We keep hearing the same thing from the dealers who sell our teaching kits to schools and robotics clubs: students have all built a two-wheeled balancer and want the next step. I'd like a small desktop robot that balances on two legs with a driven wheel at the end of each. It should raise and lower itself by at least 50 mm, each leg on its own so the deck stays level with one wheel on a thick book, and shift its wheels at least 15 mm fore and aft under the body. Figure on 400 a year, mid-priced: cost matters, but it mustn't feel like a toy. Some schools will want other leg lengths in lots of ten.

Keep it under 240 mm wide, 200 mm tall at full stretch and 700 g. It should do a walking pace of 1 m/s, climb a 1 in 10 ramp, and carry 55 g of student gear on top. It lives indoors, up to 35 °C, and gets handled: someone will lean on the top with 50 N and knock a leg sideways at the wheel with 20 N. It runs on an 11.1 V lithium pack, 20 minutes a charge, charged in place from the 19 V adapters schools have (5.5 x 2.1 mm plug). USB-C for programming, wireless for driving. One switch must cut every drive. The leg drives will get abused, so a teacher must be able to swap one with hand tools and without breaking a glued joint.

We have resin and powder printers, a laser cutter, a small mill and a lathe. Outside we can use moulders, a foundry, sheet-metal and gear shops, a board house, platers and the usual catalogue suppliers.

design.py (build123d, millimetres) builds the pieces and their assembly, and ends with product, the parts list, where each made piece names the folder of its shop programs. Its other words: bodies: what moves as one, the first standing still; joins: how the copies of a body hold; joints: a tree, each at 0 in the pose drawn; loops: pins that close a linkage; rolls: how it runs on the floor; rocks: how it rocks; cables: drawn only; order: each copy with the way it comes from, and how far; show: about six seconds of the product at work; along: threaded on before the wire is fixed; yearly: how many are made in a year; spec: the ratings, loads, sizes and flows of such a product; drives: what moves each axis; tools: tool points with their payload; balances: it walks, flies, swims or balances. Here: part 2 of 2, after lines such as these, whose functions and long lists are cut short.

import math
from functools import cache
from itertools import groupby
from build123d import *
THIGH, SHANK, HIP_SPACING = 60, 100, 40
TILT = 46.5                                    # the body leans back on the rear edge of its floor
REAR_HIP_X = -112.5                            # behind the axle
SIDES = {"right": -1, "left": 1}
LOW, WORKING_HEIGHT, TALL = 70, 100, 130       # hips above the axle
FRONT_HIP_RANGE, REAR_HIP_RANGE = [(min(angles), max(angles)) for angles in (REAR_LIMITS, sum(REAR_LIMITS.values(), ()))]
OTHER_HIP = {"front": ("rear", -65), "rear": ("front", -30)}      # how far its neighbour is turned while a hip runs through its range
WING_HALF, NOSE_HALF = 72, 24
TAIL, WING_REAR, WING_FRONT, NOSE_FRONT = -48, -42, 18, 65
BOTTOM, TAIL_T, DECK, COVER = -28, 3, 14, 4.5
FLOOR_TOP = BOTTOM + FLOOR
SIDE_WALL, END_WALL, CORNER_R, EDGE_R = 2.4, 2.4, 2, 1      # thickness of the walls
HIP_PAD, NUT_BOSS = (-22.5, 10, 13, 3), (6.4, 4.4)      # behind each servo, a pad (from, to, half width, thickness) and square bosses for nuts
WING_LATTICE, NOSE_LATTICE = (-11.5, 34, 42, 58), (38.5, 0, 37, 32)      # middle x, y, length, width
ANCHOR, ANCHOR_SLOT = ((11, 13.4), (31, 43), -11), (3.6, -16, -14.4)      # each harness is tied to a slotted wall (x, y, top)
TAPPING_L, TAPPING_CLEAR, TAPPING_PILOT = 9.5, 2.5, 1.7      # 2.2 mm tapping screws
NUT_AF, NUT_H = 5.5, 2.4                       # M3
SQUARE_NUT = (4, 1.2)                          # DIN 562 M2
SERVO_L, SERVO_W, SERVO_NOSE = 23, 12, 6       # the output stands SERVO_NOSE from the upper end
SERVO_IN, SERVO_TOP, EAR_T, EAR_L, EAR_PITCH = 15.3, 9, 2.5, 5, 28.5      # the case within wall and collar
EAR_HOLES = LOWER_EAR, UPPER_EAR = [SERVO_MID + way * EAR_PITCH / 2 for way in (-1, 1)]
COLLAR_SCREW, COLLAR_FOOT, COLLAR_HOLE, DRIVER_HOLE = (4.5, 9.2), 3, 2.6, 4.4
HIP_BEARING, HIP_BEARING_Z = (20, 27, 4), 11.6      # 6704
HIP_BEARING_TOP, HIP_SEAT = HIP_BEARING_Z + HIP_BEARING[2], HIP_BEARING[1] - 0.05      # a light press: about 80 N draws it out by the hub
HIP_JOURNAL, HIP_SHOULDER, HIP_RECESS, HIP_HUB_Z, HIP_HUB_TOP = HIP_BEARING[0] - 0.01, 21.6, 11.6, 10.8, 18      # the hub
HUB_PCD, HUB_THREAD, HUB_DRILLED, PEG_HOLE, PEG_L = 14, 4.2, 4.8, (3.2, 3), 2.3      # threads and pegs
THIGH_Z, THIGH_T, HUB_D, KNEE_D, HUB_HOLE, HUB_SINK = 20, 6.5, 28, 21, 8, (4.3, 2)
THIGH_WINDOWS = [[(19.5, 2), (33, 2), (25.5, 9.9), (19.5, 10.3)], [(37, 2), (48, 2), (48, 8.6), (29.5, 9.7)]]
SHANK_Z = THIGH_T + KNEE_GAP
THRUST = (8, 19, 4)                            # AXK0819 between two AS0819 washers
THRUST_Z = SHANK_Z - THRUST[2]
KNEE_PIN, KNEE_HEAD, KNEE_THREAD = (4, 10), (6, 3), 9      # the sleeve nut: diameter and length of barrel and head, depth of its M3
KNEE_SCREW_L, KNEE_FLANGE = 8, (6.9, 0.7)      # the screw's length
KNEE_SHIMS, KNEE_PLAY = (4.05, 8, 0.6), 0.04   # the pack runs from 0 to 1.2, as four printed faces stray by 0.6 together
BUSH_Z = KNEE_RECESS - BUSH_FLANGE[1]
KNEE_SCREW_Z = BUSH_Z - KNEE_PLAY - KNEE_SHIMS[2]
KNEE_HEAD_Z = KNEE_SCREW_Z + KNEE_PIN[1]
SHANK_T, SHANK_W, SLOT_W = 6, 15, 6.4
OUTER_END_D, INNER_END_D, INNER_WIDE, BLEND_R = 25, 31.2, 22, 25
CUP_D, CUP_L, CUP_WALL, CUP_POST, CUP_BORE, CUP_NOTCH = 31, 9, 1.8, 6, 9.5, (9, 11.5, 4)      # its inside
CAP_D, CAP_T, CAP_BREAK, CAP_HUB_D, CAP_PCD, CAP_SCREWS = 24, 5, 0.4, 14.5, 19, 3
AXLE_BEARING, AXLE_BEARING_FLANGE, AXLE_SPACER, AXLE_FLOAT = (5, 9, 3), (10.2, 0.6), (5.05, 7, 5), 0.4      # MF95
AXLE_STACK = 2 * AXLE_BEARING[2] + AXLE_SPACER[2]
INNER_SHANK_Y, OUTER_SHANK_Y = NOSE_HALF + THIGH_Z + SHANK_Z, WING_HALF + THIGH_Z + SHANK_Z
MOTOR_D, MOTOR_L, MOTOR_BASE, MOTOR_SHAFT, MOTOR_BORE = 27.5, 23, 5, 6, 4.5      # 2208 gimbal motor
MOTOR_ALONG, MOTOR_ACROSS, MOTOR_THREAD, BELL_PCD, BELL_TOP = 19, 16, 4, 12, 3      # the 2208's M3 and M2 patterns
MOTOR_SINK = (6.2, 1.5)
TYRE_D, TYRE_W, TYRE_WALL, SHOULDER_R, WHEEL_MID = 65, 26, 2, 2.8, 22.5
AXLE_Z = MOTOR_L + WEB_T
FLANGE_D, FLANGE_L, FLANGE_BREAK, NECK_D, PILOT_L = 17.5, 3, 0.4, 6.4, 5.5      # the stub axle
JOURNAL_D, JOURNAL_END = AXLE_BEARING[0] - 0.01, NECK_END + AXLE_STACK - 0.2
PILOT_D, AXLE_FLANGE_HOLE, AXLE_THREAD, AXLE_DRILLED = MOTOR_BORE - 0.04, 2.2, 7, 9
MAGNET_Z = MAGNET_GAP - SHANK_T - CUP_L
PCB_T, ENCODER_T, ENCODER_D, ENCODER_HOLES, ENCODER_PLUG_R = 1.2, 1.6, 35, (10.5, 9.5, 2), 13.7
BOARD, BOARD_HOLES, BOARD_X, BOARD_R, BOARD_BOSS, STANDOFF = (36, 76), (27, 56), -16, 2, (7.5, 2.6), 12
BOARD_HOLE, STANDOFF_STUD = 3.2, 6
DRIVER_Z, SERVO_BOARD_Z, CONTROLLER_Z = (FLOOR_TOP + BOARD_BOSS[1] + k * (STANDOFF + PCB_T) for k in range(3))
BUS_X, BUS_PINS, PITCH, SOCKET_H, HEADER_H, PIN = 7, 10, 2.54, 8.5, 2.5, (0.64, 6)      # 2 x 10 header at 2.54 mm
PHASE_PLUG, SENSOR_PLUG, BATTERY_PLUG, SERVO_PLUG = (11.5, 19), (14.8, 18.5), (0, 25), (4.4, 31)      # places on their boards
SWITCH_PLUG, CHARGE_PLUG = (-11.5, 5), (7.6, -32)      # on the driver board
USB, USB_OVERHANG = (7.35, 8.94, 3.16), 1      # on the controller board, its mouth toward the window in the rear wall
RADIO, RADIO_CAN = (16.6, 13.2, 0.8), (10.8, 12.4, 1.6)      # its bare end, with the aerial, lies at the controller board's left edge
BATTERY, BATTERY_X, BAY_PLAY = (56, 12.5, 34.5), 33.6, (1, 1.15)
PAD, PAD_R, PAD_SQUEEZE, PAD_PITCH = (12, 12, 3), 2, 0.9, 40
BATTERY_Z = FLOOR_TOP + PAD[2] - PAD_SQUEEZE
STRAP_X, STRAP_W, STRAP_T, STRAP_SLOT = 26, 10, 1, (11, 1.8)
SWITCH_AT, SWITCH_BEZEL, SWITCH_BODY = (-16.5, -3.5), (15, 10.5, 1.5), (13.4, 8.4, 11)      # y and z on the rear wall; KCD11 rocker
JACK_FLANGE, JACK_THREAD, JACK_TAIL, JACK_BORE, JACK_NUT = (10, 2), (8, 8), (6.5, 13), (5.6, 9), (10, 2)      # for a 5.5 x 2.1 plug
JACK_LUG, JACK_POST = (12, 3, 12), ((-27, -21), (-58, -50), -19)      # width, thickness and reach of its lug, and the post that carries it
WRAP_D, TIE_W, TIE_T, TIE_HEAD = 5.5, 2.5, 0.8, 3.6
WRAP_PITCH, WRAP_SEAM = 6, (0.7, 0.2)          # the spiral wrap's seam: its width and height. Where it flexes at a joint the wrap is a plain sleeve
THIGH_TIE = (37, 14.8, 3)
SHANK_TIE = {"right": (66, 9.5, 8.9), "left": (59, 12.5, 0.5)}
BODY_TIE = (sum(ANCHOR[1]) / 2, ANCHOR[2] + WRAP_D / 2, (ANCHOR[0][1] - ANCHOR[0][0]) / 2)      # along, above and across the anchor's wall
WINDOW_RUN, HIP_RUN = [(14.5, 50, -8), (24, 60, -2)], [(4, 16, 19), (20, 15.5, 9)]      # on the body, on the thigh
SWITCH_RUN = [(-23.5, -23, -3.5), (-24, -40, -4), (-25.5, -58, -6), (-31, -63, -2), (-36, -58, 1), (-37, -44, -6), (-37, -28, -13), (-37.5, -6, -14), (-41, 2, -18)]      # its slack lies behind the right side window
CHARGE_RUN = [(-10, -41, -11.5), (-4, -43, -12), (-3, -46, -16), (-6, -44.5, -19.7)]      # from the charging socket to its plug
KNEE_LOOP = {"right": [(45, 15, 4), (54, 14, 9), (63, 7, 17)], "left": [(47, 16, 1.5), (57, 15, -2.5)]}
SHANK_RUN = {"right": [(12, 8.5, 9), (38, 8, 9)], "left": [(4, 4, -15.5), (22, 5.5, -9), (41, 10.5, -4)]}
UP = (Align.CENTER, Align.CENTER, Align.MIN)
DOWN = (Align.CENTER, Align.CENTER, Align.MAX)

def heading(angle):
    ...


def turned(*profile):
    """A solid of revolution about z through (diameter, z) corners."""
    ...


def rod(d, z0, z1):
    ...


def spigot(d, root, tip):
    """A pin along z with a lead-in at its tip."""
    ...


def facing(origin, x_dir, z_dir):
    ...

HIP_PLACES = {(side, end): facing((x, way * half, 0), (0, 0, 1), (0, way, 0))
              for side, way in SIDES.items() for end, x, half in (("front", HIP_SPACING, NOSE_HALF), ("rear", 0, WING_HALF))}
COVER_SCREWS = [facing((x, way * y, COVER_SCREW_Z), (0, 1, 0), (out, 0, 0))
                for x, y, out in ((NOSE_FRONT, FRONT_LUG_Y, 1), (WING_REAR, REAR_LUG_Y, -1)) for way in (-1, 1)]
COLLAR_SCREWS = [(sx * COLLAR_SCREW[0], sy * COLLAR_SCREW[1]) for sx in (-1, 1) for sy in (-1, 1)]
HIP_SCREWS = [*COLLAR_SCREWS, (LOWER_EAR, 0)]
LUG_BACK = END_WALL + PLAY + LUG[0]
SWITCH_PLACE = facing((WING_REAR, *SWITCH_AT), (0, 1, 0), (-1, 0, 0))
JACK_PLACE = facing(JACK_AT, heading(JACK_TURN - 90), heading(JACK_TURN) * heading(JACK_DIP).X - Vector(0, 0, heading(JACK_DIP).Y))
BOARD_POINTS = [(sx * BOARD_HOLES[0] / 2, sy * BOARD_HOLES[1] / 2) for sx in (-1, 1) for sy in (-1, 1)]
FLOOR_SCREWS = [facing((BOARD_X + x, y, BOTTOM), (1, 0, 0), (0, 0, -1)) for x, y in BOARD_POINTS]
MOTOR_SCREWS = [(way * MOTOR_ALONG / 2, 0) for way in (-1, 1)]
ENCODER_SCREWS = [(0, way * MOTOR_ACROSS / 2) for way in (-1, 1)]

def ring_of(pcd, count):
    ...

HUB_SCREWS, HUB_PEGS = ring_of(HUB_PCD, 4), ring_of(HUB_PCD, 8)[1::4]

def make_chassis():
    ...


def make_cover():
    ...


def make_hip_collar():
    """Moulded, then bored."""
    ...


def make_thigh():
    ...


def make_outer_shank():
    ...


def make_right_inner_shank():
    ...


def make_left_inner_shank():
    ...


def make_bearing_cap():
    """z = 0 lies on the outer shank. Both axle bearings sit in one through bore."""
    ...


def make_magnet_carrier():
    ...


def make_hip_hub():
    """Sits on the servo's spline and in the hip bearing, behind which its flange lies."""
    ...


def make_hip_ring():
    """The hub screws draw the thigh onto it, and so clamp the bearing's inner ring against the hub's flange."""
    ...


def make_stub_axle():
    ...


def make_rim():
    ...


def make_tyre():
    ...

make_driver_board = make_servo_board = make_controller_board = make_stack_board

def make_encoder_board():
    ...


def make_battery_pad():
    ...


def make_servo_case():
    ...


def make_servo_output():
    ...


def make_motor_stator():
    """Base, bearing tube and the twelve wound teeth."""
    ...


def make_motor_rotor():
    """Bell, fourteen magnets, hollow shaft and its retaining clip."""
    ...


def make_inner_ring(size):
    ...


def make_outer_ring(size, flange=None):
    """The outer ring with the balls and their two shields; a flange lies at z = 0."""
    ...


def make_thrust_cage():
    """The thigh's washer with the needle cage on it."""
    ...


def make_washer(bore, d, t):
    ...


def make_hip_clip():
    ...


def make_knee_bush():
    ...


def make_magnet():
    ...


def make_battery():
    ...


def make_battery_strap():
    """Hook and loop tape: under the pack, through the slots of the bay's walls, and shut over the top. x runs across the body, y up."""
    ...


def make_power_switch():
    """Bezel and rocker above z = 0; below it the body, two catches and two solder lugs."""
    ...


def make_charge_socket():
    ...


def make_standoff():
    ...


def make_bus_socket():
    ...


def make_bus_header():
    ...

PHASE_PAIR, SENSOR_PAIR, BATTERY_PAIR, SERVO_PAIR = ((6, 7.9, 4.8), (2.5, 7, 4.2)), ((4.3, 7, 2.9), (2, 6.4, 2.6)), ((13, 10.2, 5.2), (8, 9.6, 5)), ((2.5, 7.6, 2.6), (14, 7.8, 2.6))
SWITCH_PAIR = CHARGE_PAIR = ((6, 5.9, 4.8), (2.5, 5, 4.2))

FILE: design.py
def make_connector(pair):
    with BuildPart() as connector:
        Box(*pair[0], align=(Align.MIN, Align.CENTER, Align.MIN))
        with Locations((pair[0][0], 0)):
            Box(*pair[1], align=(Align.MIN, Align.CENTER, Align.MIN))
            with Locations((0, 0, pair[1][2])):
                Box(pair[1][0], 1, 0.4, align=(Align.MIN, Align.CENTER, Align.MIN))      # the key
    return connector.part


def make_usb_socket():
    """x runs from the mouth inward."""
    length, width, height = USB
    with BuildPart() as socket:
        with BuildSketch(Plane.YZ):
            with Locations((0, height / 2)):
                RectangleRounded(width, height, 1.5)
        extrude(amount=length)
        with BuildSketch(Plane.YZ):
            with Locations((0, height / 2)):
                RectangleRounded(width - 0.6, height - 0.6, 1.2)
                Rectangle(6.7, 0.7, mode=Mode.SUBTRACT)      # the tongue
        extrude(amount=length - 1.2, mode=Mode.SUBTRACT)
    return socket.part


def make_radio_module():
    """x runs from the aerial's end."""
    with BuildPart() as module:
        Box(*RADIO, align=(Align.MIN, Align.CENTER, Align.MIN))
        with Locations((RADIO[0] - RADIO_CAN[0] - 0.4, 0, RADIO[2])):
            Box(*RADIO_CAN, align=(Align.MIN, Align.CENTER, Align.MIN))
    return module.part


def thigh_edge(x):
    return HUB_D / 2 - (HUB_D - KNEE_D) / 2 * (x - TIE_W / 2) / THIGH + 0.03


def shank_edge(x):
    return SHANK_W / 2 + (INNER_WIDE - SHANK_W) / 2 * (x + TIE_W / 2) / SHANK + 0.01


def make_cable_tie(rail, thickness, harness, head):
    """A band round a link's upper rail and the harness on it. x runs outward, y toward the link's upper edge; head is the middle of its lock."""
    _, y, x = harness
    with BuildPart() as tie:
        with BuildSketch(mode=Mode.PRIVATE) as held:
            add(Face(Wire.make_polygon([(0, rail[0]), (thickness, rail[0]), (thickness, rail[1]), (0, rail[1])])))
            with Locations((x, y)):
                RegularPolygon(WRAP_D / 2, 12, major_radius=False)
        room = Face(Wire.make_polygon(hull([(v.X, v.Y) for v in held.vertices()])))
        with BuildSketch():
            add(room)
            offset(amount=TIE_T)
            add(room, mode=Mode.SUBTRACT)
        extrude(amount=TIE_W / 2, both=True)
        with Locations(head):
            Box(TIE_HEAD - 0.6, TIE_HEAD - 0.6, TIE_HEAD)
    return tie.part


def hull(points):
    """The corners of a band drawn tight round the points, anticlockwise."""
    def chain(ordered):
        kept = []
        for p in ordered:
            while len(kept) > 1 and (Vector(kept[-1]) - Vector(kept[-2])).cross(Vector(p) - Vector(kept[-2])).Z < 1e-6:
                kept.pop()
            kept.append(p)
        return kept[:-1]
    return chain(sorted(points)) + chain(sorted(points, reverse=True))


def make_body_tie():
    return make_cable_tie((ANCHOR_SLOT[2], ANCHOR[2]), ANCHOR[0][1] - ANCHOR[0][0], BODY_TIE, (BODY_TIE[2] - (WRAP_D + TIE_HEAD) / 2, BODY_TIE[1]))


def make_thigh_tie():
    """Its lock lies out of sight, in the thigh's window."""
    (x0, y0), (x1, y1) = THIGH_WINDOWS[1][2:]
    under = y0 + (y1 - y0) * (THIGH_TIE[0] + TIE_W / 2 - x0) / (x1 - x0)
    return make_cable_tie((under, thigh_edge(THIGH_TIE[0])), THIGH_T, THIGH_TIE, (THIGH_T / 2, under - TIE_HEAD / 2))


def make_shank_tie(side):
    along, y, x = SHANK_TIE[side]
    return make_cable_tie((SLOT_W / 2, shank_edge(along)), SHANK_T, SHANK_TIE[side], (x, y + (WRAP_D + TIE_HEAD) / 2))


# ---------------------------------------------------------------- standard screws and nuts
def screw_shank(d, length, top=0.0):
    return turned((0, top), (d, top), (d, 0.12 * d - length), (0.76 * d, -length), (0, -length))


def make_pan_screw(d, length, tapping=False):
    head, high = {2: (4, 1.6), 2.2: (4.2, 1.8), 3: (5.6, 2.4)}[d]
    with BuildPart() as screw:
        Cylinder(head / 2, high, align=UP)
        fillet(screw.edges().sort_by(Axis.Z)[-1], 0.55 * high)
        add(turned((0, 0), (d, 0), (d, 0.8 * d - length), (0.4, -length), (0, -length)) if tapping else screw_shank(d, length))
        with Locations((0, 0, high)), PolarLocations(0, 2, 0, 180):
            Box(0.55 * head, 0.12 * head, 0.6 * high, align=DOWN, mode=Mode.SUBTRACT)
    return screw.part


def make_countersunk_screw(length):
    with BuildPart() as screw:
        add([turned((0, 0), (5.6, 0), (3, -1.3), (0, -1.3)), screw_shank(3, length, -1.3)])
        with PolarLocations(0, 2, 0, 180):
            Box(2.9, 0.7, 1, align=DOWN, mode=Mode.SUBTRACT)
    return screw.part


def make_socket_screw(d, length, button=False):
    with BuildPart() as screw:
        head = [(5.7, 0), (5.7, 0.3), (4.9, 1), (3, 1.65), (0, 1.65)] if button else [(1.9 * d, 0), (1.9 * d, 0.9 * d), (1.75 * d, d), (0, d)]
        add([turned((0, 0), *head), screw_shank(d, length)])
        with BuildSketch(screw.faces().sort_by(Axis.Z)[-1]):
            RegularPolygon({2: 1.5, 3: 2}[d] / 2, 6, major_radius=False)
        extrude(amount=-1.1, mode=Mode.SUBTRACT)
    return screw.part


def make_knee_screw():
    with BuildPart() as screw:
        add([make_socket_screw(3, KNEE_SCREW_L, button=True), make_washer(3, *KNEE_FLANGE)])
    return screw.part


def make_knee_nut():
    with BuildPart() as nut:
        add([spigot(KNEE_HEAD[0], 0, KNEE_HEAD[1]), rod(KNEE_PIN[0], 0, -KNEE_PIN[1])])
        add(rod(3, -KNEE_PIN[1], KNEE_THREAD - KNEE_PIN[1]), mode=Mode.SUBTRACT)
        with BuildSketch(Plane.XY.offset(KNEE_HEAD[1])):
            RegularPolygon(1, 6, major_radius=False)
        extrude(amount=-1.8, mode=Mode.SUBTRACT)
    return nut.part


def make_nut(d, flats, high, corners=6):
    with BuildPart() as nut:
        with BuildSketch():
            RegularPolygon(flats / 2, corners, major_radius=False, rotation=45 * (corners == 4))
        extrude(amount=high)
        Hole(d / 2)
    return nut.part


# ---------------------------------------------------------------- the pose
HIP_HEIGHT = EDGE_R - (TAIL + EDGE_R) * heading(TILT).Y - (BOTTOM + EDGE_R) * heading(TILT).X
BODY = Location((REAR_HIP_X, 0, HIP_HEIGHT), (0, -TILT, 0))
HIPS = {"rear": Vector(REAR_HIP_X, HIP_HEIGHT), "front": Vector(REAR_HIP_X, HIP_HEIGHT) + heading(TILT) * HIP_SPACING}
AXLE = Vector(0, TYRE_D / 2)
HIP_KEYS = list(HIP_PLACES)


def bearing_of(v):
    return math.degrees(math.atan2(v.Y, v.X))


def thigh_angle(hip, axle, bend=1):
    """Where a thigh points when its shank reaches the axle; bend = 1 has the knee in front."""
    reach = (axle - hip).length
    return bearing_of(axle - hip) + bend * math.degrees(math.acos((THIGH ** 2 + reach ** 2 - SHANK ** 2) / (2 * THIGH * reach)))


def link_place(side, point, angle, y):
    """x along the link, z outward."""
    return facing((point.X, SIDES[side] * y, point.Y), (heading(angle).X, 0, heading(angle).Y), (0, SIDES[side], 0))


ANGLES = {(side, end): thigh_angle(HIPS[end], AXLE) for side, end in HIP_KEYS}
KNEES = {(side, end): HIPS[end] + heading(ANGLES[side, end]) * THIGH for side, end in HIP_KEYS}
WALL_Y = {"front": NOSE_HALF, "rear": WING_HALF}
AT_HIP = {key: BODY * HIP_PLACES[key] for key in HIP_KEYS}
AT_HUB = {(side, end): link_place(side, HIPS[end], ANGLES[side, end], WALL_Y[end]) for side, end in HIP_KEYS}
AT_THIGH = {key: AT_HUB[key] * Pos(Z=THIGH_Z) for key in HIP_KEYS}
AT_KNEE = {key: AT_THIGH[key] * Pos(X=THIGH) for key in HIP_KEYS}
AT_SHANK = {(side, end): link_place(side, KNEES[side, end], bearing_of(AXLE - KNEES[side, end]), WALL_Y[end] + THIGH_Z + SHANK_Z) for side, end in HIP_KEYS}
AT_MOTOR = {side: AT_SHANK[side, "front"] * Pos(SHANK, 0, SHANK_T) for side in SIDES}
AT_CAP = {side: AT_SHANK[side, "rear"] * Pos(X=SHANK) for side in SIDES}
AT_WHEEL = {side: link_place(side, AXLE, 0, INNER_SHANK_Y + SHANK_T) for side in SIDES}
AT_ENCODER = {side: AT_MOTOR[side] * Pos(Z=-SHANK_T - CUP_L - ENCODER_T) * Rot(Z=0 if side == "right" else 180) for side in SIDES}
AT_BOARD = [BODY * Pos(BOARD_X, 0, z) for z in (DRIVER_Z, SERVO_BOARD_Z, CONTROLLER_Z)]
OVER = Rot(X=180)
AT_AXLE_BEARINGS = [place * end for place in AT_CAP.values() for end in (Pos(Z=-AXLE_STACK), OVER)]      # on each leg the floating one, then the fixed one

AT_PHASE = {side: AT_BOARD[0] * Pos(PHASE_PLUG[0], way * PHASE_PLUG[1], PCB_T) for side, way in SIDES.items()}
AT_SENSOR = {side: AT_BOARD[2] * Pos(SENSOR_PLUG[0] - 1.3, way * SENSOR_PLUG[1], PCB_T) for side, way in SIDES.items()}
AT_BATTERY_PLUG = AT_BOARD[0] * Pos(*BATTERY_PLUG, PCB_T) * Rot(Z=90)
AT_SWITCH_PLUG = AT_BOARD[0] * Pos(*SWITCH_PLUG, PCB_T) * Rot(Z=180)
AT_CHARGE_PLUG = AT_BOARD[0] * Pos(*CHARGE_PLUG, PCB_T) * Rot(Z=-90)
AT_SWITCH, AT_JACK = BODY * SWITCH_PLACE, BODY * JACK_PLACE
AT_USB = AT_BOARD[2] * Pos(-BOARD[0] / 2 - USB_OVERHANG, 0, PCB_T)
AT_RADIO = AT_BOARD[2] * Pos(0, BOARD[1] / 2, PCB_T) * Rot(Z=-90)
AT_SERVO_PLUG = {(side, end): AT_BOARD[1] * Pos(SERVO_PLUG[0] * (1 if end == "front" else -1), SIDES[side] * SERVO_PLUG[1], PCB_T) * Rot(Z=90 * SIDES[side]) for side, end in HIP_KEYS}
AT_ENCODER_PLUG = {side: AT_ENCODER[side] * Pos(0, ENCODER_PLUG_R - 1.7, ENCODER_T) * Rot(Z=90) for side in SIDES}


def tie_place(link, side, x):
    return link * facing((x, 0, 0), (0, 0, 1), (SIDES[side], 0, 0))


if __name__ == "__main__":
    collar, thigh, outer_shank, cap, carrier = make_hip_collar(), make_thigh(), make_outer_shank(), make_bearing_cap(), make_magnet_carrier()
    hub, ring, axle, rim, tyre, encoder = make_hip_hub(), make_hip_ring(), make_stub_axle(), make_rim(), make_tyre(), make_encoder_board()
    case, output, stator, rotor = make_servo_case(), make_servo_output(), make_motor_stator(), make_motor_rotor()
    hip_inner, hip_outer, clip = make_inner_ring(HIP_BEARING), make_outer_ring(HIP_BEARING), make_hip_clip()
    bush, shims, knee_screw, knee_nut = make_knee_bush(), make_washer(*KNEE_SHIMS), make_knee_screw(), make_knee_nut()
    axle_inner, axle_outer, spacer = make_inner_ring(AXLE_BEARING), make_outer_ring(AXLE_BEARING, AXLE_BEARING_FLANGE), make_washer(*AXLE_SPACER)
    cage, race, magnet, standoff, pad = make_thrust_cage(), make_washer(*THRUST[:2], 1), make_magnet(), make_standoff(), make_battery_pad()
    pan_screw, tapping_screw, motor_screw = make_pan_screw(2, 8), make_pan_screw(2.2, TAPPING_L, True), make_pan_screw(3, 8)
    axle_screw, encoder_screw = (make_socket_screw(3, length, button=True) for length in (6, 20))
    hub_screw, cover_screw, floor_screw = make_socket_screw(2, 10), make_countersunk_screw(8), make_countersunk_screw(12)
    nut, square_nut = make_nut(3, NUT_AF, NUT_H), make_nut(2, *SQUARE_NUT, corners=4)
    socket, header = make_bus_socket(), make_bus_header()
    phase_plug, sensor_plug, servo_plug = make_connector(PHASE_PAIR), make_connector(SENSOR_PAIR), make_connector(SERVO_PAIR)
    body_tie, thigh_tie = make_body_tie(), make_thigh_tie()
    assembly = Compound(children=[
        BODY * make_chassis(),  # Chassis-1
        BODY * make_cover(),  # Cover-1
        *[BODY * place * cover_screw for place in COVER_SCREWS],  # Cover screw
        *[BODY * place * Pos(Z=-LUG_BACK) * nut for place in COVER_SCREWS],  # Cover nut
        *[BODY * Pos(BATTERY_X + way * PAD_PITCH / 2, 0, FLOOR_TOP) * pad for way in (-1, 1)],  # Battery pad
        BODY * Pos(BATTERY_X, 0, BATTERY_Z) * make_battery(),  # Battery-1
        BODY * facing((STRAP_X, 0, 0), (0, 1, 0), (1, 0, 0)) * make_battery_strap(),  # Battery strap-1
        AT_JACK * make_charge_socket(),  # Charge socket-1
        AT_JACK * Pos(Z=-JACK_LUG[1] - JACK_NUT[1]) * make_nut(JACK_THREAD[0], *JACK_NUT),  # Socket nut-1
        AT_SWITCH * make_power_switch(),  # Power switch-1
        AT_BOARD[0] * make_driver_board(),  # Driver board-1
        AT_BOARD[1] * make_servo_board(),  # Servo board-1
        AT_BOARD[2] * make_controller_board(),  # Controller board-1
        *[BODY * place * floor_screw for place in FLOOR_SCREWS],  # Floor screw
        *[board * Pos(x, y, PCB_T) * standoff for board in AT_BOARD[:2] for x, y in BOARD_POINTS],  # Standoff
        *[AT_BOARD[2] * Pos(x, y, PCB_T) * nut for x, y in BOARD_POINTS],  # Stack nut
        *[board * Pos(BUS_X, 0, PCB_T) * socket for board in AT_BOARD[:2]],  # Bus socket
        *[board * Pos(BUS_X, 0) * header for board in AT_BOARD[1:]],  # Bus header
        AT_BATTERY_PLUG * make_connector(BATTERY_PAIR),  # Battery connector-1
        AT_SWITCH_PLUG * make_connector(SWITCH_PAIR),  # Switch connector-1
        AT_CHARGE_PLUG * make_connector(CHARGE_PAIR),  # Charge connector-1
        AT_USB * make_usb_socket(),  # USB socket-1
        AT_RADIO * make_radio_module(),  # Radio module-1
        *[place * phase_plug for place in AT_PHASE.values()],  # Phase connector
        *[place * sensor_plug for place in AT_SENSOR.values()],  # Sensor connector
        *[place * servo_plug for place in AT_SERVO_PLUG.values()],  # Servo connector
        *[place * case for place in AT_HIP.values()],  # Servo case
        *[place * Pos(LOWER_EAR, 0, EAR_T) * pan_screw for place in AT_HIP.values()],  # Servo screw
        *[place * Pos(X=UPPER_EAR) * OVER * tapping_screw for place in AT_HIP.values()],  # Ear screw
        *[place * collar for place in AT_HIP.values()],  # Hip collar
        *[place * Pos(x, y, COLLAR_FOOT) * pan_screw for place in AT_HIP.values() for x, y in COLLAR_SCREWS],  # Collar screw
        *[place * Pos(x, y, -HIP_PAD[3] - SQUARE_NUT[1]) * square_nut for place in AT_HIP.values() for x, y in HIP_SCREWS],  # Hip nut
        *[place * Pos(Z=HIP_BEARING_TOP) * clip for place in AT_HIP.values()],  # Hip clip
        *[place * Pos(Z=HIP_BEARING_Z) * hip_outer for place in AT_HIP.values()],  # Hip bearing outer ring
        *[place * Pos(Z=HIP_BEARING_Z) * hip_inner for place in AT_HUB.values()],  # Hip bearing inner ring
        *[place * output for place in AT_HUB.values()],  # Servo output
        *[place * hub for place in AT_HUB.values()],  # Hip hub
        *[place * ring for place in AT_HUB.values()],  # Hip ring
        *[place * thigh for place in AT_THIGH.values()],  # Thigh
        *[place * Pos(x, y, THIGH_T - HUB_SINK[1]) * hub_screw for place in AT_THIGH.values() for x, y in HUB_SCREWS],  # Hub screw
        *[place * Pos(Z=BUSH_Z) * bush for place in AT_KNEE.values()],  # Knee bush
        *[place * Pos(Z=THRUST_Z) * cage for place in AT_KNEE.values()],  # Thrust bearing cage
        *[place * Pos(Z=-1) * race for place in AT_SHANK.values()],  # Thrust bearing race
        *[place * Pos(Z=KNEE_SCREW_Z - SHANK_Z) * shims for place in AT_SHANK.values()],  # Knee shims
        *[place * Pos(Z=KNEE_SCREW_Z - SHANK_Z) * OVER * knee_screw for place in AT_SHANK.values()],  # Knee screw
        *[place * Pos(Z=KNEE_HEAD_Z - SHANK_Z) * knee_nut for place in AT_SHANK.values()],  # Knee nut
        AT_SHANK["right", "front"] * make_right_inner_shank(),  # Right inner shank-1
        AT_SHANK["left", "front"] * make_left_inner_shank(),  # Left inner shank-1
        *[AT_SHANK[side, "rear"] * outer_shank for side in SIDES],  # Outer shank
        *[place * cap for place in AT_CAP.values()],  # Bearing cap
        *[place * Pos(x, y, -CAP_T) * OVER * tapping_screw for place in AT_CAP.values() for x, y in ring_of(CAP_PCD, CAP_SCREWS)],  # Cap screw
        *[place * axle_outer for place in AT_AXLE_BEARINGS],  # Axle bearing outer ring
        *[place * axle_inner for place in AT_AXLE_BEARINGS],  # Axle bearing inner ring
        *[place * Pos(Z=AXLE_BEARING[2] - AXLE_STACK) * spacer for place in AT_CAP.values()],  # Axle spacer
        *[place * axle_screw for place in AT_CAP.values()],  # Axle screw
        *[place * stator for place in AT_MOTOR.values()],  # Motor stator
        *[place * Pos(x, y, MOTOR_SINK[1] - SHANK_T) * OVER * motor_screw for place in AT_MOTOR.values() for x, y in MOTOR_SCREWS],  # Motor screw
        *[place * encoder for place in AT_ENCODER.values()],  # Encoder board
        *[place * sensor_plug for place in AT_ENCODER_PLUG.values()],  # Encoder connector
        *[place * Pos(x, y) * OVER * encoder_screw for place in AT_ENCODER.values() for x, y in ENCODER_SCREWS],  # Encoder screw
        *[place * rotor for place in AT_WHEEL.values()],  # Motor rotor
        *[place * carrier for place in AT_WHEEL.values()],  # Magnet carrier
        *[place * Pos(Z=MAGNET_Z) * magnet for place in AT_WHEEL.values()],  # Encoder magnet
        *[place * Pos(Z=MOTOR_L) * rim for place in AT_WHEEL.values()],  # Rim
        *[place * Pos(Z=WHEEL_MID) * (OVER if side == "left" else Pos()) * tyre for side, place in AT_WHEEL.items()],  # Tyre
        *[place * Pos(Z=AXLE_Z) * axle for place in AT_WHEEL.values()],  # Stub axle
        *[place * Pos(x, y, AXLE_Z + FLANGE_L) * pan_screw for place in AT_WHEEL.values() for x, y in ring_of(BELL_PCD, 4)],  # Wheel screw
        *[BODY * facing((ANCHOR[0][0], way * BODY_TIE[0], 0), (1, 0, 0), (0, -1, 0)) * body_tie for way in SIDES.values()],  # Body tie
        *[tie_place(AT_THIGH[side, "front"], side, THIGH_TIE[0]) * thigh_tie for side in SIDES],  # Thigh tie

        tie_place(AT_SHANK["right", "front"], "right", SHANK_TIE["right"][0]) * make_shank_tie("right"),  # Right shank tie-1
        tie_place(AT_SHANK["left", "front"], "left", SHANK_TIE["left"][0]) * make_shank_tie("left"),  # Left shank tie-1
    ])


# ---------------------------------------------------------------- what the product is made of
def made(name, material, finish):
    return {name: {"folder": name.lower().replace(" ", "_"), "material": material, "finish": finish}}


def bought(names, what, **more):
    return {name: {"bought": what, **more} for name in ([names] if isinstance(names, str) else names)}


def tapped(d, pitch, points, z0, z1, male=False):
    return [{"male": male, "d": d, "pitch": pitch, "from": [x, y, z0], "to": [x, y, z1]} for x, y in points]


SERVO_NAME = "digital metal-gear micro servo DS041MG, 7 V 1.2 A, 0.46 N m, 300 degrees"
MOTOR_NAME = "brushless gimbal motor 2208, 12 slots 14 poles, 128 rpm/V, 11.1 V 0.8 A"
STEEL = {"material": "bearing steel 100Cr6", "finish": "steel"}
pieces = {}
pieces |= made("Chassis", "resin", "white plastic") | made("Cover", "resin", "white plastic")
for name in ("Thigh", "Right inner shank", "Left inner shank", "Outer shank"):
    pieces |= made(name, "PA12", "white plastic")
for name in ("Driver board", "Servo board", "Controller board", "Encoder board"):
    pieces |= made(name, "FR4", "black plastic")
pieces |= made("Hip collar", "ABS", "white plastic") | made("Bearing cap", "acetal (POM)", "white plastic")
pieces |= made("Rim", "ABS", "black plastic") | made("Battery pad", "foam", "black foam")
pieces |= made("Hip hub", "aluminium 6061-T6", "aluminium") | made("Magnet carrier", "aluminium 6061-T6", "aluminium")
pieces |= made("Stub axle", "aluminium 6061-T6", "black anodised aluminium") | made("Hip ring", "aluminium 6061-T6", "black anodised aluminium")
pieces["Hip hub"]["threads"] = tapped(2, 0.4, HUB_SCREWS, HIP_HUB_TOP, HIP_HUB_TOP - HUB_THREAD)
pieces["Stub axle"]["threads"] = tapped(3, 0.5, [(0, 0)], JOURNAL_END, JOURNAL_END - AXLE_THREAD)
pieces |= bought("Servo case", SERVO_NAME, finish="black plastic", grams=12, material="PA6-GF30")
pieces |= bought("Servo output", SERVO_NAME, finish="steel", grams=2)
pieces |= bought("Tyre", "1/10 model-car road tyre 65 x 26 for 52 mm rims", finish="black rubber", material="rubber NR", grams=14.5)
pieces |= bought("Motor stator", MOTOR_NAME, finish="black paint", inside="copper", grams=22, material="aluminium 6061-T6",
                 threads=tapped(3, 0.5, MOTOR_SCREWS + ENCODER_SCREWS, 0, MOTOR_THREAD))
pieces |= bought("Motor rotor", MOTOR_NAME, finish="black paint", grams=17.5, threads=tapped(2, 0.4, ring_of(BELL_PCD, 4), MOTOR_L, MOTOR_L - BELL_TOP))
for joint, what, grams in (("Hip", "ball bearing 6704ZZ 20x27x4", 5.4), ("Axle", "flanged ball bearing MF95ZZ 5x9x3", 0.66)):
    pieces |= bought(f"{joint} bearing outer ring", what, grams=round(0.65 * grams, 2), **STEEL) | bought(f"{joint} bearing inner ring", what, grams=round(0.35 * grams, 2), **STEEL)
pieces |= bought("Axle spacer", "precision spacer sleeve 5 x 7 x 5", finish="aluminium", material="aluminium 6061-T6")
pieces |= bought("Thrust bearing cage", "needle thrust bearing AXK0819 with two AS0819 washers", grams=3.8, **STEEL)
pieces |= bought("Thrust bearing race", "needle thrust bearing AXK0819 with two AS0819 washers", grams=1.8, **STEEL)
pieces |= bought("Hip clip", "internal single-turn flat-wire retaining ring for a 27 mm bore, 0.64 thick, with removal notch", finish="steel", material="spring steel", flexible=True)
pieces |= bought("Knee bush", "solid bronze flanged bush 4 x 6 x 4, flange 8 x 1, greased", finish="bronze", material="phosphor bronze")
pieces |= bought("Knee shims", "shim rings DIN 988 4 x 8, a pack picked from 0.1, 0.15, 0.2, 0.3 and 0.5", finish="steel", material="spring steel")
pieces |= bought("Knee nut", "precision sleeve nut M3, ground barrel 4 x 10, head 6 x 3 with hexagon socket", finish="stainless steel", material="stainless steel 303",
                 threads=tapped(3, 0.5, [(0, 0)], -KNEE_PIN[1], KNEE_THREAD - KNEE_PIN[1]))
pieces |= bought("Knee screw", "flanged button head socket screw M3 x 8, flange 6.9, with nylon locking patch", finish="zinc steel", material="bolt steel 23MnB4",
                 threads=tapped(3, 0.5, [(0, 0)], 0, -KNEE_SCREW_L, True))
pieces |= bought("Encoder magnet", "MAGNET 6x2.5 diametrically magnetised, two poles, N35")
pieces |= bought("Battery", "lithium polymer pack 3S 11.1 V 550 mAh 20C, 56 x 12.5 x 34.5 at most, with its own common-port protection and balancing board and thermistor cut-out",
                 finish="#16606a plastic", grams=50)
pieces |= bought("Battery strap", "hook and loop strap 10 x 150", finish="black plastic", material="PA6", grams=0.8, flexible=True)
pieces |= bought("Charge socket", "JACK 5.5x2.1", finish="black plastic")
pieces |= bought("Socket nut", "panel nut M8 x 1, 10 across flats", finish="blackened steel", material="brass C360",
                 threads=tapped(JACK_THREAD[0], 1, [(0, 0)], 0, JACK_NUT[1]))
pieces |= bought("Power switch", "snap-in rocker switch KCD11, 15 x 10.5, 3 A", finish="black plastic", material="PA6", grams=1.6)
pieces |= bought("Standoff", "nylon hexagon standoff M3 x 12, male-female", finish="black plastic", material="PA6", grams=0.33,
                 threads=tapped(3, 0.5, [(0, 0)], 0, 6.5) + tapped(3, 0.5, [(0, 0)], STANDOFF, STANDOFF + STANDOFF_STUD, True))
pieces |= bought("Bus socket", "surface-mount socket strip 2 x 10, 2.54 mm, 3 A a pin", finish="black plastic", grams=1.5)
pieces |= bought("Bus header", "surface-mount pin header 2 x 10, 2.54 mm, 3 A a pin", finish="black plastic", grams=1.1)
pieces |= bought("Battery connector", "XT30PW socket with its plug, 15 A", finish="yellow plastic", grams=2.5)
pieces |= bought("Phase connector", "JST PH 3-way side-entry socket with its plug, 2 A", finish="white plastic", grams=0.3)
pieces |= bought(["Switch connector", "Charge connector"], "JST PH 2-way side-entry socket with its plug, 2 A", finish="white plastic", grams=0.2)
pieces |= bought(["Sensor connector", "Encoder connector"], "JST SH 5-way side-entry socket with its plug, 1 A", finish="white plastic", grams=0.15)
pieces |= bought("Servo connector", "angled 3-pin header 2.54 mm with the servo's plug, 3 A", finish="black plastic", grams=0.5)
pieces |= bought("USB socket", "surface-mount USB-C 2.0 socket, 16 contacts", finish="steel", grams=0.8)
pieces |= bought("Radio module", "ready-approved radio module ESP32-C3-MINI-1 with its own aerial", finish="steel", grams=1)
pieces |= bought(["Body tie", "Thigh tie", "Right shank tie", "Left shank tie"], "nylon cable tie 2.5 x 100, cut off", finish="white plastic", material="PA6", grams=0.1, flexible=True)
pieces |= bought("Hip nut", "square nut DIN 562 M2", finish="stainless steel", material="stainless steel 304", threads=tapped(2, 0.4, [(0, 0)], 0, SQUARE_NUT[1]))
pieces |= bought(["Cap screw", "Ear screw"], f"TAPPING 2.2x{TAPPING_L}", finish="stainless steel")
for name, length, finish in (("Cover screw", 8, "blackened steel"), ("Floor screw", 12, "zinc steel")):
    pieces |= bought(name, f"countersunk cross screw DIN 965 M3x{length}", finish=finish, material="bolt steel 23MnB4", threads=tapped(3, 0.5, [(0, 0)], -1.3, -length, True))
pieces |= bought(["Stack nut", "Cover nut"], "ISO4032 M3")
for name, size, finish in (("Servo screw", "ISO7045 M2x8", "stainless steel"), ("Collar screw", "ISO7045 M2x8", "stainless steel"),
                           ("Hub screw", "ISO4762 M2x10", "stainless steel"), ("Wheel screw", "ISO7045 M2x8", "blackened steel"),
                           ("Axle screw", "ISO7380 M3x6", "stainless steel"), ("Motor screw", "ISO7045 M3x8", "zinc steel"), ("Encoder screw", "ISO7380 M3x20", "stainless steel")):
    pieces |= bought(name, f"{size} with nylon locking patch", finish=finish)


def copies(name, n, each=1):
    """The copies that belong to the n-th hip or leg."""
    return [f"{name}-{(n - 1) * each + k + 1}" for k in range(each)]


def named(n, *names):
    return [f"{name}-{n}" for name in names]


def xyz(place, *point):
    return [round(v, 3) for v in (place * Pos(*(point or (0, 0, 0)))).position]


def way_of(place, *direction):
    return [round(b - a, 4) for a, b in zip((place * Pos()).position, (place * Pos(*direction)).position)]


def put_inside(what, way):
    """Lowered into the open body, then moved 3 mm against way into its place."""
    return {"put": what, "path": [[3 * v for v in way], [45 * v for v in BODY_UP]]}


def put(what, way=None, travel=30):
    return {"put": [what] if isinstance(what, str) else what, **({"from": way, "travel": travel} if way else {})}


def stance(height):
    """The hip values that put the axles so far below the middle of the hips, with the knees apart."""
    axle, hips = Vector(HIP_SPACING / 2, -height), {"rear": (Vector(0, 0), -1), "front": (Vector(HIP_SPACING, 0), 1)}
    return {f"{side} {end} hip": round(thigh_angle(hip, axle, bend) - ANGLES[side, end] + TILT, 1) for side in SIDES for end, (hip, bend) in hips.items()}


BODY_UP, BODY_DOWN, BODY_FORWARD, BODY_BACK = (way_of(BODY, *v) for v in ((0, 0, 1), (0, 0, -1), (1, 0, 0), (-1, 0, 0)))
ACROSS = [0, -1, 0]
bodies, joins, joints, loops, drives = {"body": []}, [], [], [], []
order = [put("Chassis-1")]

for n, (side, end) in enumerate(HIP_KEYS, 1):
    out, inward, now, nuts = [0, SIDES[side], 0], [0, -SIDES[side], 0], ANGLES[side, end] - TILT, copies("Hip nut", n, len(HIP_SCREWS))
    thigh_body, shank_body = f"{side} {end} thigh", f"{side} {'inner' if end == 'front' else 'outer'} shank"
    bodies[thigh_body] = named(n, "Thigh", "Hip hub", "Hip ring", "Servo output", "Hip bearing inner ring", "Knee bush", "Thrust bearing cage") + copies("Hub screw", n, 4)
    bodies[shank_body] = named(n, "Thrust bearing race", "Knee shims", "Knee screw", "Knee nut")
    # A drop of glue keeps each nut in the pocket that keys it.
    joins += [[nut, "Chassis-1", "glue"] for nut in nuts] + [[f"Knee bush-{n}", f"Thigh-{n}", "glue"]]
    joins += [[f"Hip bearing outer ring-{n}", f"Hip collar-{n}", "press"], [f"Hip clip-{n}", f"Hip collar-{n}", "snap"]]
    joints += [{"name": f"{side} {end} hip", "type": "hinge", "on": "body", "moves": thigh_body, "at": xyz(AT_THIGH[side, end]), "axis": ACROSS,
                "range": [round(limit - now, 1) for limit in (FRONT_HIP_RANGE if end == "front" else REAR_HIP_RANGE)],
                "after": {f"{side} {OTHER_HIP[end][0]} hip": OTHER_HIP[end][1]}},
               {"name": f"{side} {end} knee", "type": "hinge", "on": thigh_body, "moves": shank_body, "at": xyz(AT_SHANK[side, end]), "axis": ACROSS}]
    drives.append({"joint": f"{side} {end} hip", "by": named(n, "Servo case", "Servo output"), "rated": 0.15, "peak": 0.46, "speed": 500})
    # Servo and collar go on as one, lead first. The servo is driven to its reference before the hub goes on; a tooth's error, 7 degrees at most, is stored as an offset.
    order += [put_inside(nuts, inward),
              {"group": f"{side} {end} servo", "steps": [put(f"Hip collar-{n}"), put(named(n, "Servo case", "Servo output"), inward, 20), put(f"Ear screw-{n}", inward, 20)]},
              put(f"@{side} {end} servo", out, 25), put([f"Servo screw-{n}", *copies("Collar screw", n, 4)], out, 25), put(f"Hip hub-{n}", out, 10),
              put(named(n, "Hip bearing outer ring", "Hip bearing inner ring"), out, 10), put(f"Hip clip-{n}", out, 10), put(f"Hip ring-{n}", out, 10)]

order += [put("Charge socket-1", way_of(AT_JACK, 0, 0, 1), 25), put("Socket nut-1", way_of(AT_JACK, 0, 0, -1), 12)]

# the board stack
on_boards = {"Driver board-1": (["Bus socket-1", "Battery connector-1", "Switch connector-1", "Charge connector-1", "Phase connector-1", "Phase connector-2"], []),
             "Servo board-1": (["Bus socket-2", *copies("Servo connector", 1, 4)], ["Bus header-1"]),
             "Controller board-1": (["Sensor connector-1", "Sensor connector-2", "USB socket-1", "Radio module-1"], ["Bus header-2"])}
for level, (board, (above, below)) in enumerate(on_boards.items(), 1):
    joins += [[part, board, "solder"] for part in above + below]
    group = board[:-2].lower()
    order += [{"group": group, "steps": [put(board), put(above, BODY_UP, 10)] + [put(part, BODY_DOWN, 10) for part in below]}, put(f"@{group}", BODY_UP, 45)]
    order += [put(copies("Floor screw", 1, 4), BODY_DOWN, 15)] * (level == 1)
    order += [put(copies("Standoff", level, 4) if level < 3 else copies("Stack nut", 1, 4), BODY_UP, 40)]

for n, (side, way) in enumerate(SIDES.items(), 1):
    out, inward, front, rear = [0, way, 0], [0, -way, 0], 2 * n - 1, 2 * n
    inner_shank, shank_tie = f"{side.title()} inner shank-1", f"{side.title()} shank tie-1"
    outer_rings, inner_rings = copies("Axle bearing outer ring", n, 2), copies("Axle bearing inner ring", n, 2)
    floating, fixed = map(list, zip(outer_rings, inner_rings))
    bodies[f"{side} front thigh"] += named(n, "Thigh tie")
    bodies[f"{side} inner shank"] += [inner_shank, shank_tie, *named(n, "Motor stator", "Encoder board", "Encoder connector"), *copies("Motor screw", n, 2), *copies("Encoder screw", n, 2)]
    bodies[f"{side} outer shank"] += named(n, "Outer shank", "Bearing cap") + outer_rings + copies("Cap screw", n, CAP_SCREWS)
    bodies[f"{side} wheel"] = named(n, "Tyre", "Rim", "Motor rotor", "Magnet carrier", "Encoder magnet", "Stub axle", "Axle spacer", "Axle screw") + inner_rings + copies("Wheel screw", n, 4)
    joins += [[f"Tyre-{n}", f"Rim-{n}", "glue"], [f"Magnet carrier-{n}", f"Motor rotor-{n}", "glue"], [f"Encoder magnet-{n}", f"Magnet carrier-{n}", "glue"],
              [f"Encoder connector-{n}", f"Encoder board-{n}", "solder"], [f"Knee nut-{front}", inner_shank, "glue"], [f"Knee nut-{rear}", f"Outer shank-{n}", "glue"],
              [f"Body tie-{n}", "Chassis-1", "tie"], [f"Thigh tie-{n}", f"Thigh-{front}", "tie"], [shank_tie, inner_shank, "tie"]]
    joints.append({"name": f"{side} wheel", "type": "hinge", "on": f"{side} inner shank", "moves": f"{side} wheel", "at": xyz(AT_WHEEL[side]), "axis": [0, 1, 0]})
    loops.append({"between": [f"{side} outer shank", f"{side} wheel"], "at": xyz(AT_CAP[side], 0, 0, -1), "axis": [0, 1, 0]})
    drives.append({"joint": f"{side} wheel", "by": named(n, "Motor stator", "Motor rotor"), "rated": 0.03, "peak": 0.057, "speed": 8400})

    def knee_steps(k, shank):
        """A depth gauge reads how far the sleeve stands out of the bush, which gives the shims. The screw goes to 0.5 N m, with a second key in the sleeve's head."""
        return [put(f"Thigh-{k}"), put(f"Knee bush-{k}", inward, 10), put(named(k, "Thrust bearing cage", "Thrust bearing race"), out, 10), put(shank, out, 30),
                put(f"Knee shims-{k}", inward, 10), put(f"Knee screw-{k}", inward, 15)]

    order += [
        {"group": f"{side} encoder", "steps": [put(f"Encoder board-{n}"), put(f"Encoder connector-{n}", out, 10)]},
        {"group": f"{side} tyred rim", "steps": [put(f"Rim-{n}"), put(f"Tyre-{n}", out, 30)]},
        {"group": f"{side} motor link", "steps": [put(inner_shank), put(f"Knee nut-{front}", out, 15)]},
        {"group": f"{side} drive", "steps": [
            put(named(n, "Motor stator", "Motor rotor")), put(f"Magnet carrier-{n}", inward, 10), put(f"Encoder magnet-{n}", inward, 10),
            put(f"@{side} motor link", inward, 25), put(copies("Motor screw", n, 2), inward, 25), put(f"@{side} encoder", inward, 15), put(copies("Encoder screw", n, 2), inward, 25),
            put(f"@{side} tyred rim", out, 20), put(f"Stub axle-{n}", out, 20), put(copies("Wheel screw", n, 4), out, 25)]},
        {"group": f"{side} front leg", "steps": knee_steps(front, f"@{side} drive")},
        put(f"@{side} front leg", out, 40), put(copies("Hub screw", front, 4), out, 15),
        put(floating, out, 15), put(f"Axle spacer-{n}", out, 15),
        {"group": f"{side} cap", "steps": [put(f"Bearing cap-{n}"), put(fixed, out, 10)]},
        {"group": f"{side} closing link", "steps": [put(f"Outer shank-{n}"), put(f"Knee nut-{rear}", out, 15), put(f"@{side} cap", inward, 10), put(copies("Cap screw", n, CAP_SCREWS), inward, 15)]},
        {"group": f"{side} rear leg", "steps": knee_steps(rear, f"@{side} closing link")},
        put(f"@{side} rear leg", out, 20), put(copies("Hub screw", rear, 4) + [f"Axle screw-{n}"], out, 15),
        {"put": [*named(n, "Body tie", "Thigh tie"), shank_tie], "in_place": "tied"}]

# The pads are self-adhesive. The strap alone holds the pack: the cover doesn't touch it.
joins += [[pad, "Chassis-1", "glue"] for pad in copies("Battery pad", 1, 2)] + [[nut, "Cover-1", "glue"] for nut in copies("Cover nut", 1, 4)]
joins += [["Battery strap-1", "Chassis-1", "tie"], ["Battery strap-1", "Battery-1", "tie"], ["Power switch-1", "Chassis-1", "snap"]]
order += [put("Power switch-1", BODY_BACK, 20), put(copies("Battery pad", 1, 2), BODY_UP, 45), put("Battery-1", BODY_UP, 45), {"put": ["Battery strap-1"], "in_place": "tied"},
          {"group": "lid", "steps": [put("Cover-1"), put(copies("Cover nut", 1, 2), BODY_BACK, 6), put(copies("Cover nut", 2, 2), BODY_FORWARD, 6)]},
          put("@lid", BODY_UP, 15), put(copies("Cover screw", 1, 2), BODY_FORWARD, 12), put(copies("Cover screw", 2, 2), BODY_BACK, 12)]


def cable(d, finish, stations):
    """A cable through (body, point) stations, heading at each from the one before to the one after; a third item sets the heading."""
    points = [Vector(*s[1]) for s in stations]
    ways = [Vector(*s[2]) if len(s) > 2 else (points[min(k + 1, len(points) - 1)] - p).normalized() + (p - points[max(k - 1, 0)]).normalized() if 0 < k < len(points) - 1
            else points[1] - p if k == 0 else p - points[-2] for k, (s, p) in enumerate(zip(stations, points))]
    return {"d": d, "finish": finish, "through": [[s[0], [round(v, 2) for v in p], [round(v, 3) for v in w.normalized()]] for s, p, w in zip(stations, points, ways)]}


def wrap_seam(run):
    """The edge of the spiral wrap, wound round a stretch of harness that lies on one link."""
    ends = [(Vector(point), Vector(way)) for _, point, way in run]
    path = Wire([Edge.make_bezier(a, a + u * (b - a).length / 3, b - v * (b - a).length / 3, b) for (a, u), (b, v) in zip(ends, ends[1:])])
    steps, outward, stations = round(6 * path.length / WRAP_PITCH), Vector(0, 0, 1), []
    for k in range(steps + 1):
        along = path.tangent_at(k / steps)
        outward = (outward - along * outward.dot(along)).normalized().rotate(Axis((0, 0, 0), along), 360 / 6)
        stations.append((run[0][0], list(path.position_at(k / steps) + outward * ((WRAP_D - WRAP_SEAM[0]) / 2 + WRAP_SEAM[1]))))
    return cable(WRAP_SEAM[0], "black rubber", stations)


def shifted(stations, by):
    return [(s[0], list(Vector(*s[1]) + by), *s[2:]) for s in stations]


def on_body(*points):
    return [("body", xyz(BODY, *p)) for p in points]


def plug_end(place, pair, across=0.0):
    return ("body", xyz(place, pair[0][0] + pair[1][0], across, pair[1][2] / 2), way_of(place, 1, 0, 0))


cables = []
for side, way in SIDES.items():
    thigh_body, shank_body = f"{side} front thigh", f"{side} inner shank"
    on_thigh = lambda x, y, z: (thigh_body, xyz(AT_THIGH[side, "front"], x, -way * y, z))
    on_shank = lambda x, y, z: (shank_body, xyz(AT_SHANK[side, "front"], x, -way * y, z))
    anchored = [(*on_body((ANCHOR[0][0] + BODY_TIE[2], way * y, BODY_TIE[1]))[0], [0, way, 0]) for y in ANCHOR[1]]
    wrap = [*anchored, *on_body(*[(x, way * y, z) for x, y, z in WINDOW_RUN]), *[on_thigh(*p) for p in HIP_RUN], (*on_thigh(*THIGH_TIE), way_of(AT_THIGH[side, "front"], 1, 0, 0)),
            *[on_thigh(*p) for p in KNEE_LOOP[side]], *[on_shank(*p) for p in SHANK_RUN[side]], (*on_shank(*SHANK_TIE[side]), way_of(AT_SHANK[side, "front"], 1, 0, 0))]
    sleeve = cable(WRAP_D, "black plastic", wrap)
    cables += [sleeve, *[wrap_seam(list(run)) for link, run in groupby(sleeve["through"], lambda station: station[0]) if link != "body"]]
    # pin 1 to pin 1 on both legs: 3.3 V, ground, select, clock, data
    for k, colour in enumerate(("red", "#1d7a5f", "yellow", "#5a3fa0", "orange")):
        inside = shifted(wrap, Vector(heading(72 * k).X, heading(72 * k).Y, heading(72 * k).X) * 1.1)
        cables.append(cable(0.9, f"{colour} plastic", [plug_end(AT_SENSOR[side], SENSOR_PAIR, k - 2), *shifted(on_body((11, way * 21, -1)), Vector(0, k - 2, 0)), *inside,
                                                     on_shank(79, 14.5 + 0.9 * k, SHANK_TIE[side][2] / 2 - 0.4 * k), on_shank(SHANK - 6 + k, 22 + 0.4 * k, -4),
                                                     (shank_body, plug_end(AT_ENCODER_PLUG[side], SENSOR_PAIR, k - 2)[1], way_of(AT_ENCODER_PLUG[side], -1, 0, 0))]))
    for k in (-1, 0, 1):
        cables.append(cable(1.1, "black plastic", [plug_end(AT_PHASE[side], PHASE_PAIR, 2 * k), *shifted(on_body((11, way * 22, -14)), Vector(0, 1.2 * k, 0)), *shifted(wrap, Vector(0, 0.6 * k, 0)),
                                                 on_shank(SHANK_TIE[side][0] + 7, SHANK_TIE[side][1] - 1 + k, SHANK_T + 1.5), on_shank(80, 3 + 1.2 * k, SHANK_T + 2), on_shank(SHANK - MOTOR_D / 2, 1.2 * k, SHANK_T + 2.5)]))
    for end, between in (("front", [(-7, 54, -6), (4, 51, -1), (9, 40, 6), (10, 26, 9.5), (18, 15, 9.5), (32, 12.5, 10)]), ("rear", [(-22, 56, -2), (-17, 60, 7), (-6, 59.5, 10.5)])):
        for k, colour in enumerate(("#5b3520", "red", "orange")):
            start = plug_end(AT_SERVO_PLUG[side, end], SERVO_PAIR, PITCH * (k - 1))
            run = on_body(*[(x + (k - 1) * 0.8, way * (y + (k - 1) * 0.8), z) for x, y, z in between])
            cables.append(cable(1.1, f"{colour} plastic", [start, *run, ("body", xyz(AT_HIP[side, end], SERVO_NOSE, 0, 3 - SERVO_IN + 1.2 * (k - 1)), BODY_DOWN)]))
# Red goes to the XT30's plus, pad 2, which is its rear contact, and to the charging socket's centre pin.
for k, colour in ((1, "red"), (-1, "black")):
    run = on_body((-9 - k, 55 + k, -18), (2 + k, 50 + k, -17), (5.5 + k, 36, -14), (6.5 + k, 21, -8))
    cables.append(cable(1.8, f"{colour} rubber", [plug_end(AT_BATTERY_PLUG, BATTERY_PAIR, 2.5 * k), *run, *on_body((9.5, BATTERY[1] / 2, -4 + 2 * k))]))
    run = on_body(*[(x + k, y, z) for x, y, z in CHARGE_RUN])
    cables.append(cable(1.1, f"{colour} plastic", [("body", xyz(AT_JACK, -JACK_TAIL[0] / 2, k, 1 - JACK_TAIL[1])), *run, (*plug_end(AT_CHARGE_PLUG, CHARGE_PAIR, k)[:2], [0, 1, 0])]))
    run = on_body(*[(x, y, z + 0.6 * k) for x, y, z in SWITCH_RUN])
    cables.append(cable(1.1, "black plastic", [("body", xyz(AT_SWITCH, 2.5 * k, 0, -SWITCH_BODY[2] - 3.5)), *run, (*plug_end(AT_SWITCH_PLUG, SWITCH_PAIR, k)[:2], BODY_FORWARD)]))


product = {
    "name": "Desktop wheel-legged balancing robot",
    "yearly": 400,
    "pieces": pieces, "bodies": bodies, "joins": joins, "loops": loops,
    # A hip's range is all that it reaches with its neighbour's help. The controller moves the two as a pair and keeps them within REAR_LIMITS:
    # the rear thigh goes past +16 only with the front one above -30, and to +50 only with it above +35. The knees follow and have no stop: 44 to 123 degrees open at work.
    "joints": joints,
    # Hips: 0.10 N m at most holds body and payload, from 70 to 130 high. Wheels: 0.075 N m/A x 11.1 V / 14.4 ohms at stall, 1.6 m/s at a third of full speed.
    "drives": drives,
    "balances": True,
    "tools": [{"on": "Cover-1", "at": xyz(BODY, HIP_SPACING / 2, 0, DECK + COVER), "payload_kg": 0.055}],
    # Rails: the pack gives 11.1 V, 5 A at peak, through the XT30, a 7 A fuse and two MOSFETs back to back on the driver board, which block a reversed pack.
    #   The rocker in the rear wall, on two black wires, switches these MOSFETs and so cuts every drive.
    #   7 V, 5 A: step-down on the servo board. 3.3 V, 2 A: step-down on the controller board. Both converters draw on the 2 x 10 bus.
    #   The pack is charged in place, switched off, from a 15 to 19 V adapter in the socket in the right floor window. A red and a black wire lead to the driver board:
    #   a 1 A fuse, a diode against a reversed adapter, and a CN3763 step-down charger that allows 0.5 A (0.9 C) and 12.6 V at most, on any adapter up to 24 V, and stops when the pack is full.
    # ENABLE, pulled low, runs the wheel bridges, the 7 V rail and the servo pulses. It is the AND of one line from each processor, each pulled low too:
    #   all stop while either is reset, flashed or caught by its watchdog. Each also drops its line after 20 ms without word from the other.
    # Wheel motors, 0.8 A at stall: one DRV8313 each on the driver board, three black phase wires in the leg's harness.
    # Hip servos, 1.2 A at stall: 7 V rail and PCA9685 outputs 0 to 3 on the servo board, one brown, red and orange lead each.
    #   A PAC1934 reads each hip's current; over 0.8 A for two seconds is a stall, and in two hips at once for 50 ms a lean. At either the balance processor drops its line.
    # Wheel encoders: MT6701 on each round board, 3.3 V and SSI from the motor processor, five coloured wires in the harness.
    # Inertial sensor: MPU-6050 on the servo board, I2C over the bus. There is no brake or fan.
    # USB-C: data to the balance processor, which hands the motor processor its program; 5.1 kilohms from each CC pin to ground. Its 5 V feeds nothing.
    # Radio: ESP32-C3-MINI-1 on the controller board, 3.3 V, serial line to the balance processor. No copper lies under its aerial.
    "cables": cables,
    "order": order,
    "rolls": {"along": [1, 0, 0], "wheels": [["right wheel", "Tyre-1"], ["left wheel", "Tyre-2"]]},
    "rocks": {"axis": [0, 1, 0], "centre": [AXLE.X, 0, AXLE.Y], "range": [0, TILT]},
    "show": [{"move": {**stance(WORKING_HEIGHT), "rock": TILT}, "seconds": 2}, {"move": stance(TALL), "seconds": 1}, {"move": stance(LOW), "seconds": 1},
             {"move": {**stance(WORKING_HEIGHT), "roll": 300}, "seconds": 2}],
    # Loads: a hand pressing on the middle of a lattice, and a knock on an outer shank from the side, at the axle
    "spec": {"grams": 635, "volts": 11.1, "size": [None, 210, None],
             "loads": [{"on": "Cover-1", "newtons": 50, "way": BODY_DOWN, "at": xyz(BODY, *WING_LATTICE[:2], DECK + COVER)},
                       {"on": "Outer shank-1", "newtons": 20, "way": [0, 1, 0], "at": xyz(AT_CAP["right"], 0, 0, SHANK_T)}]},
}
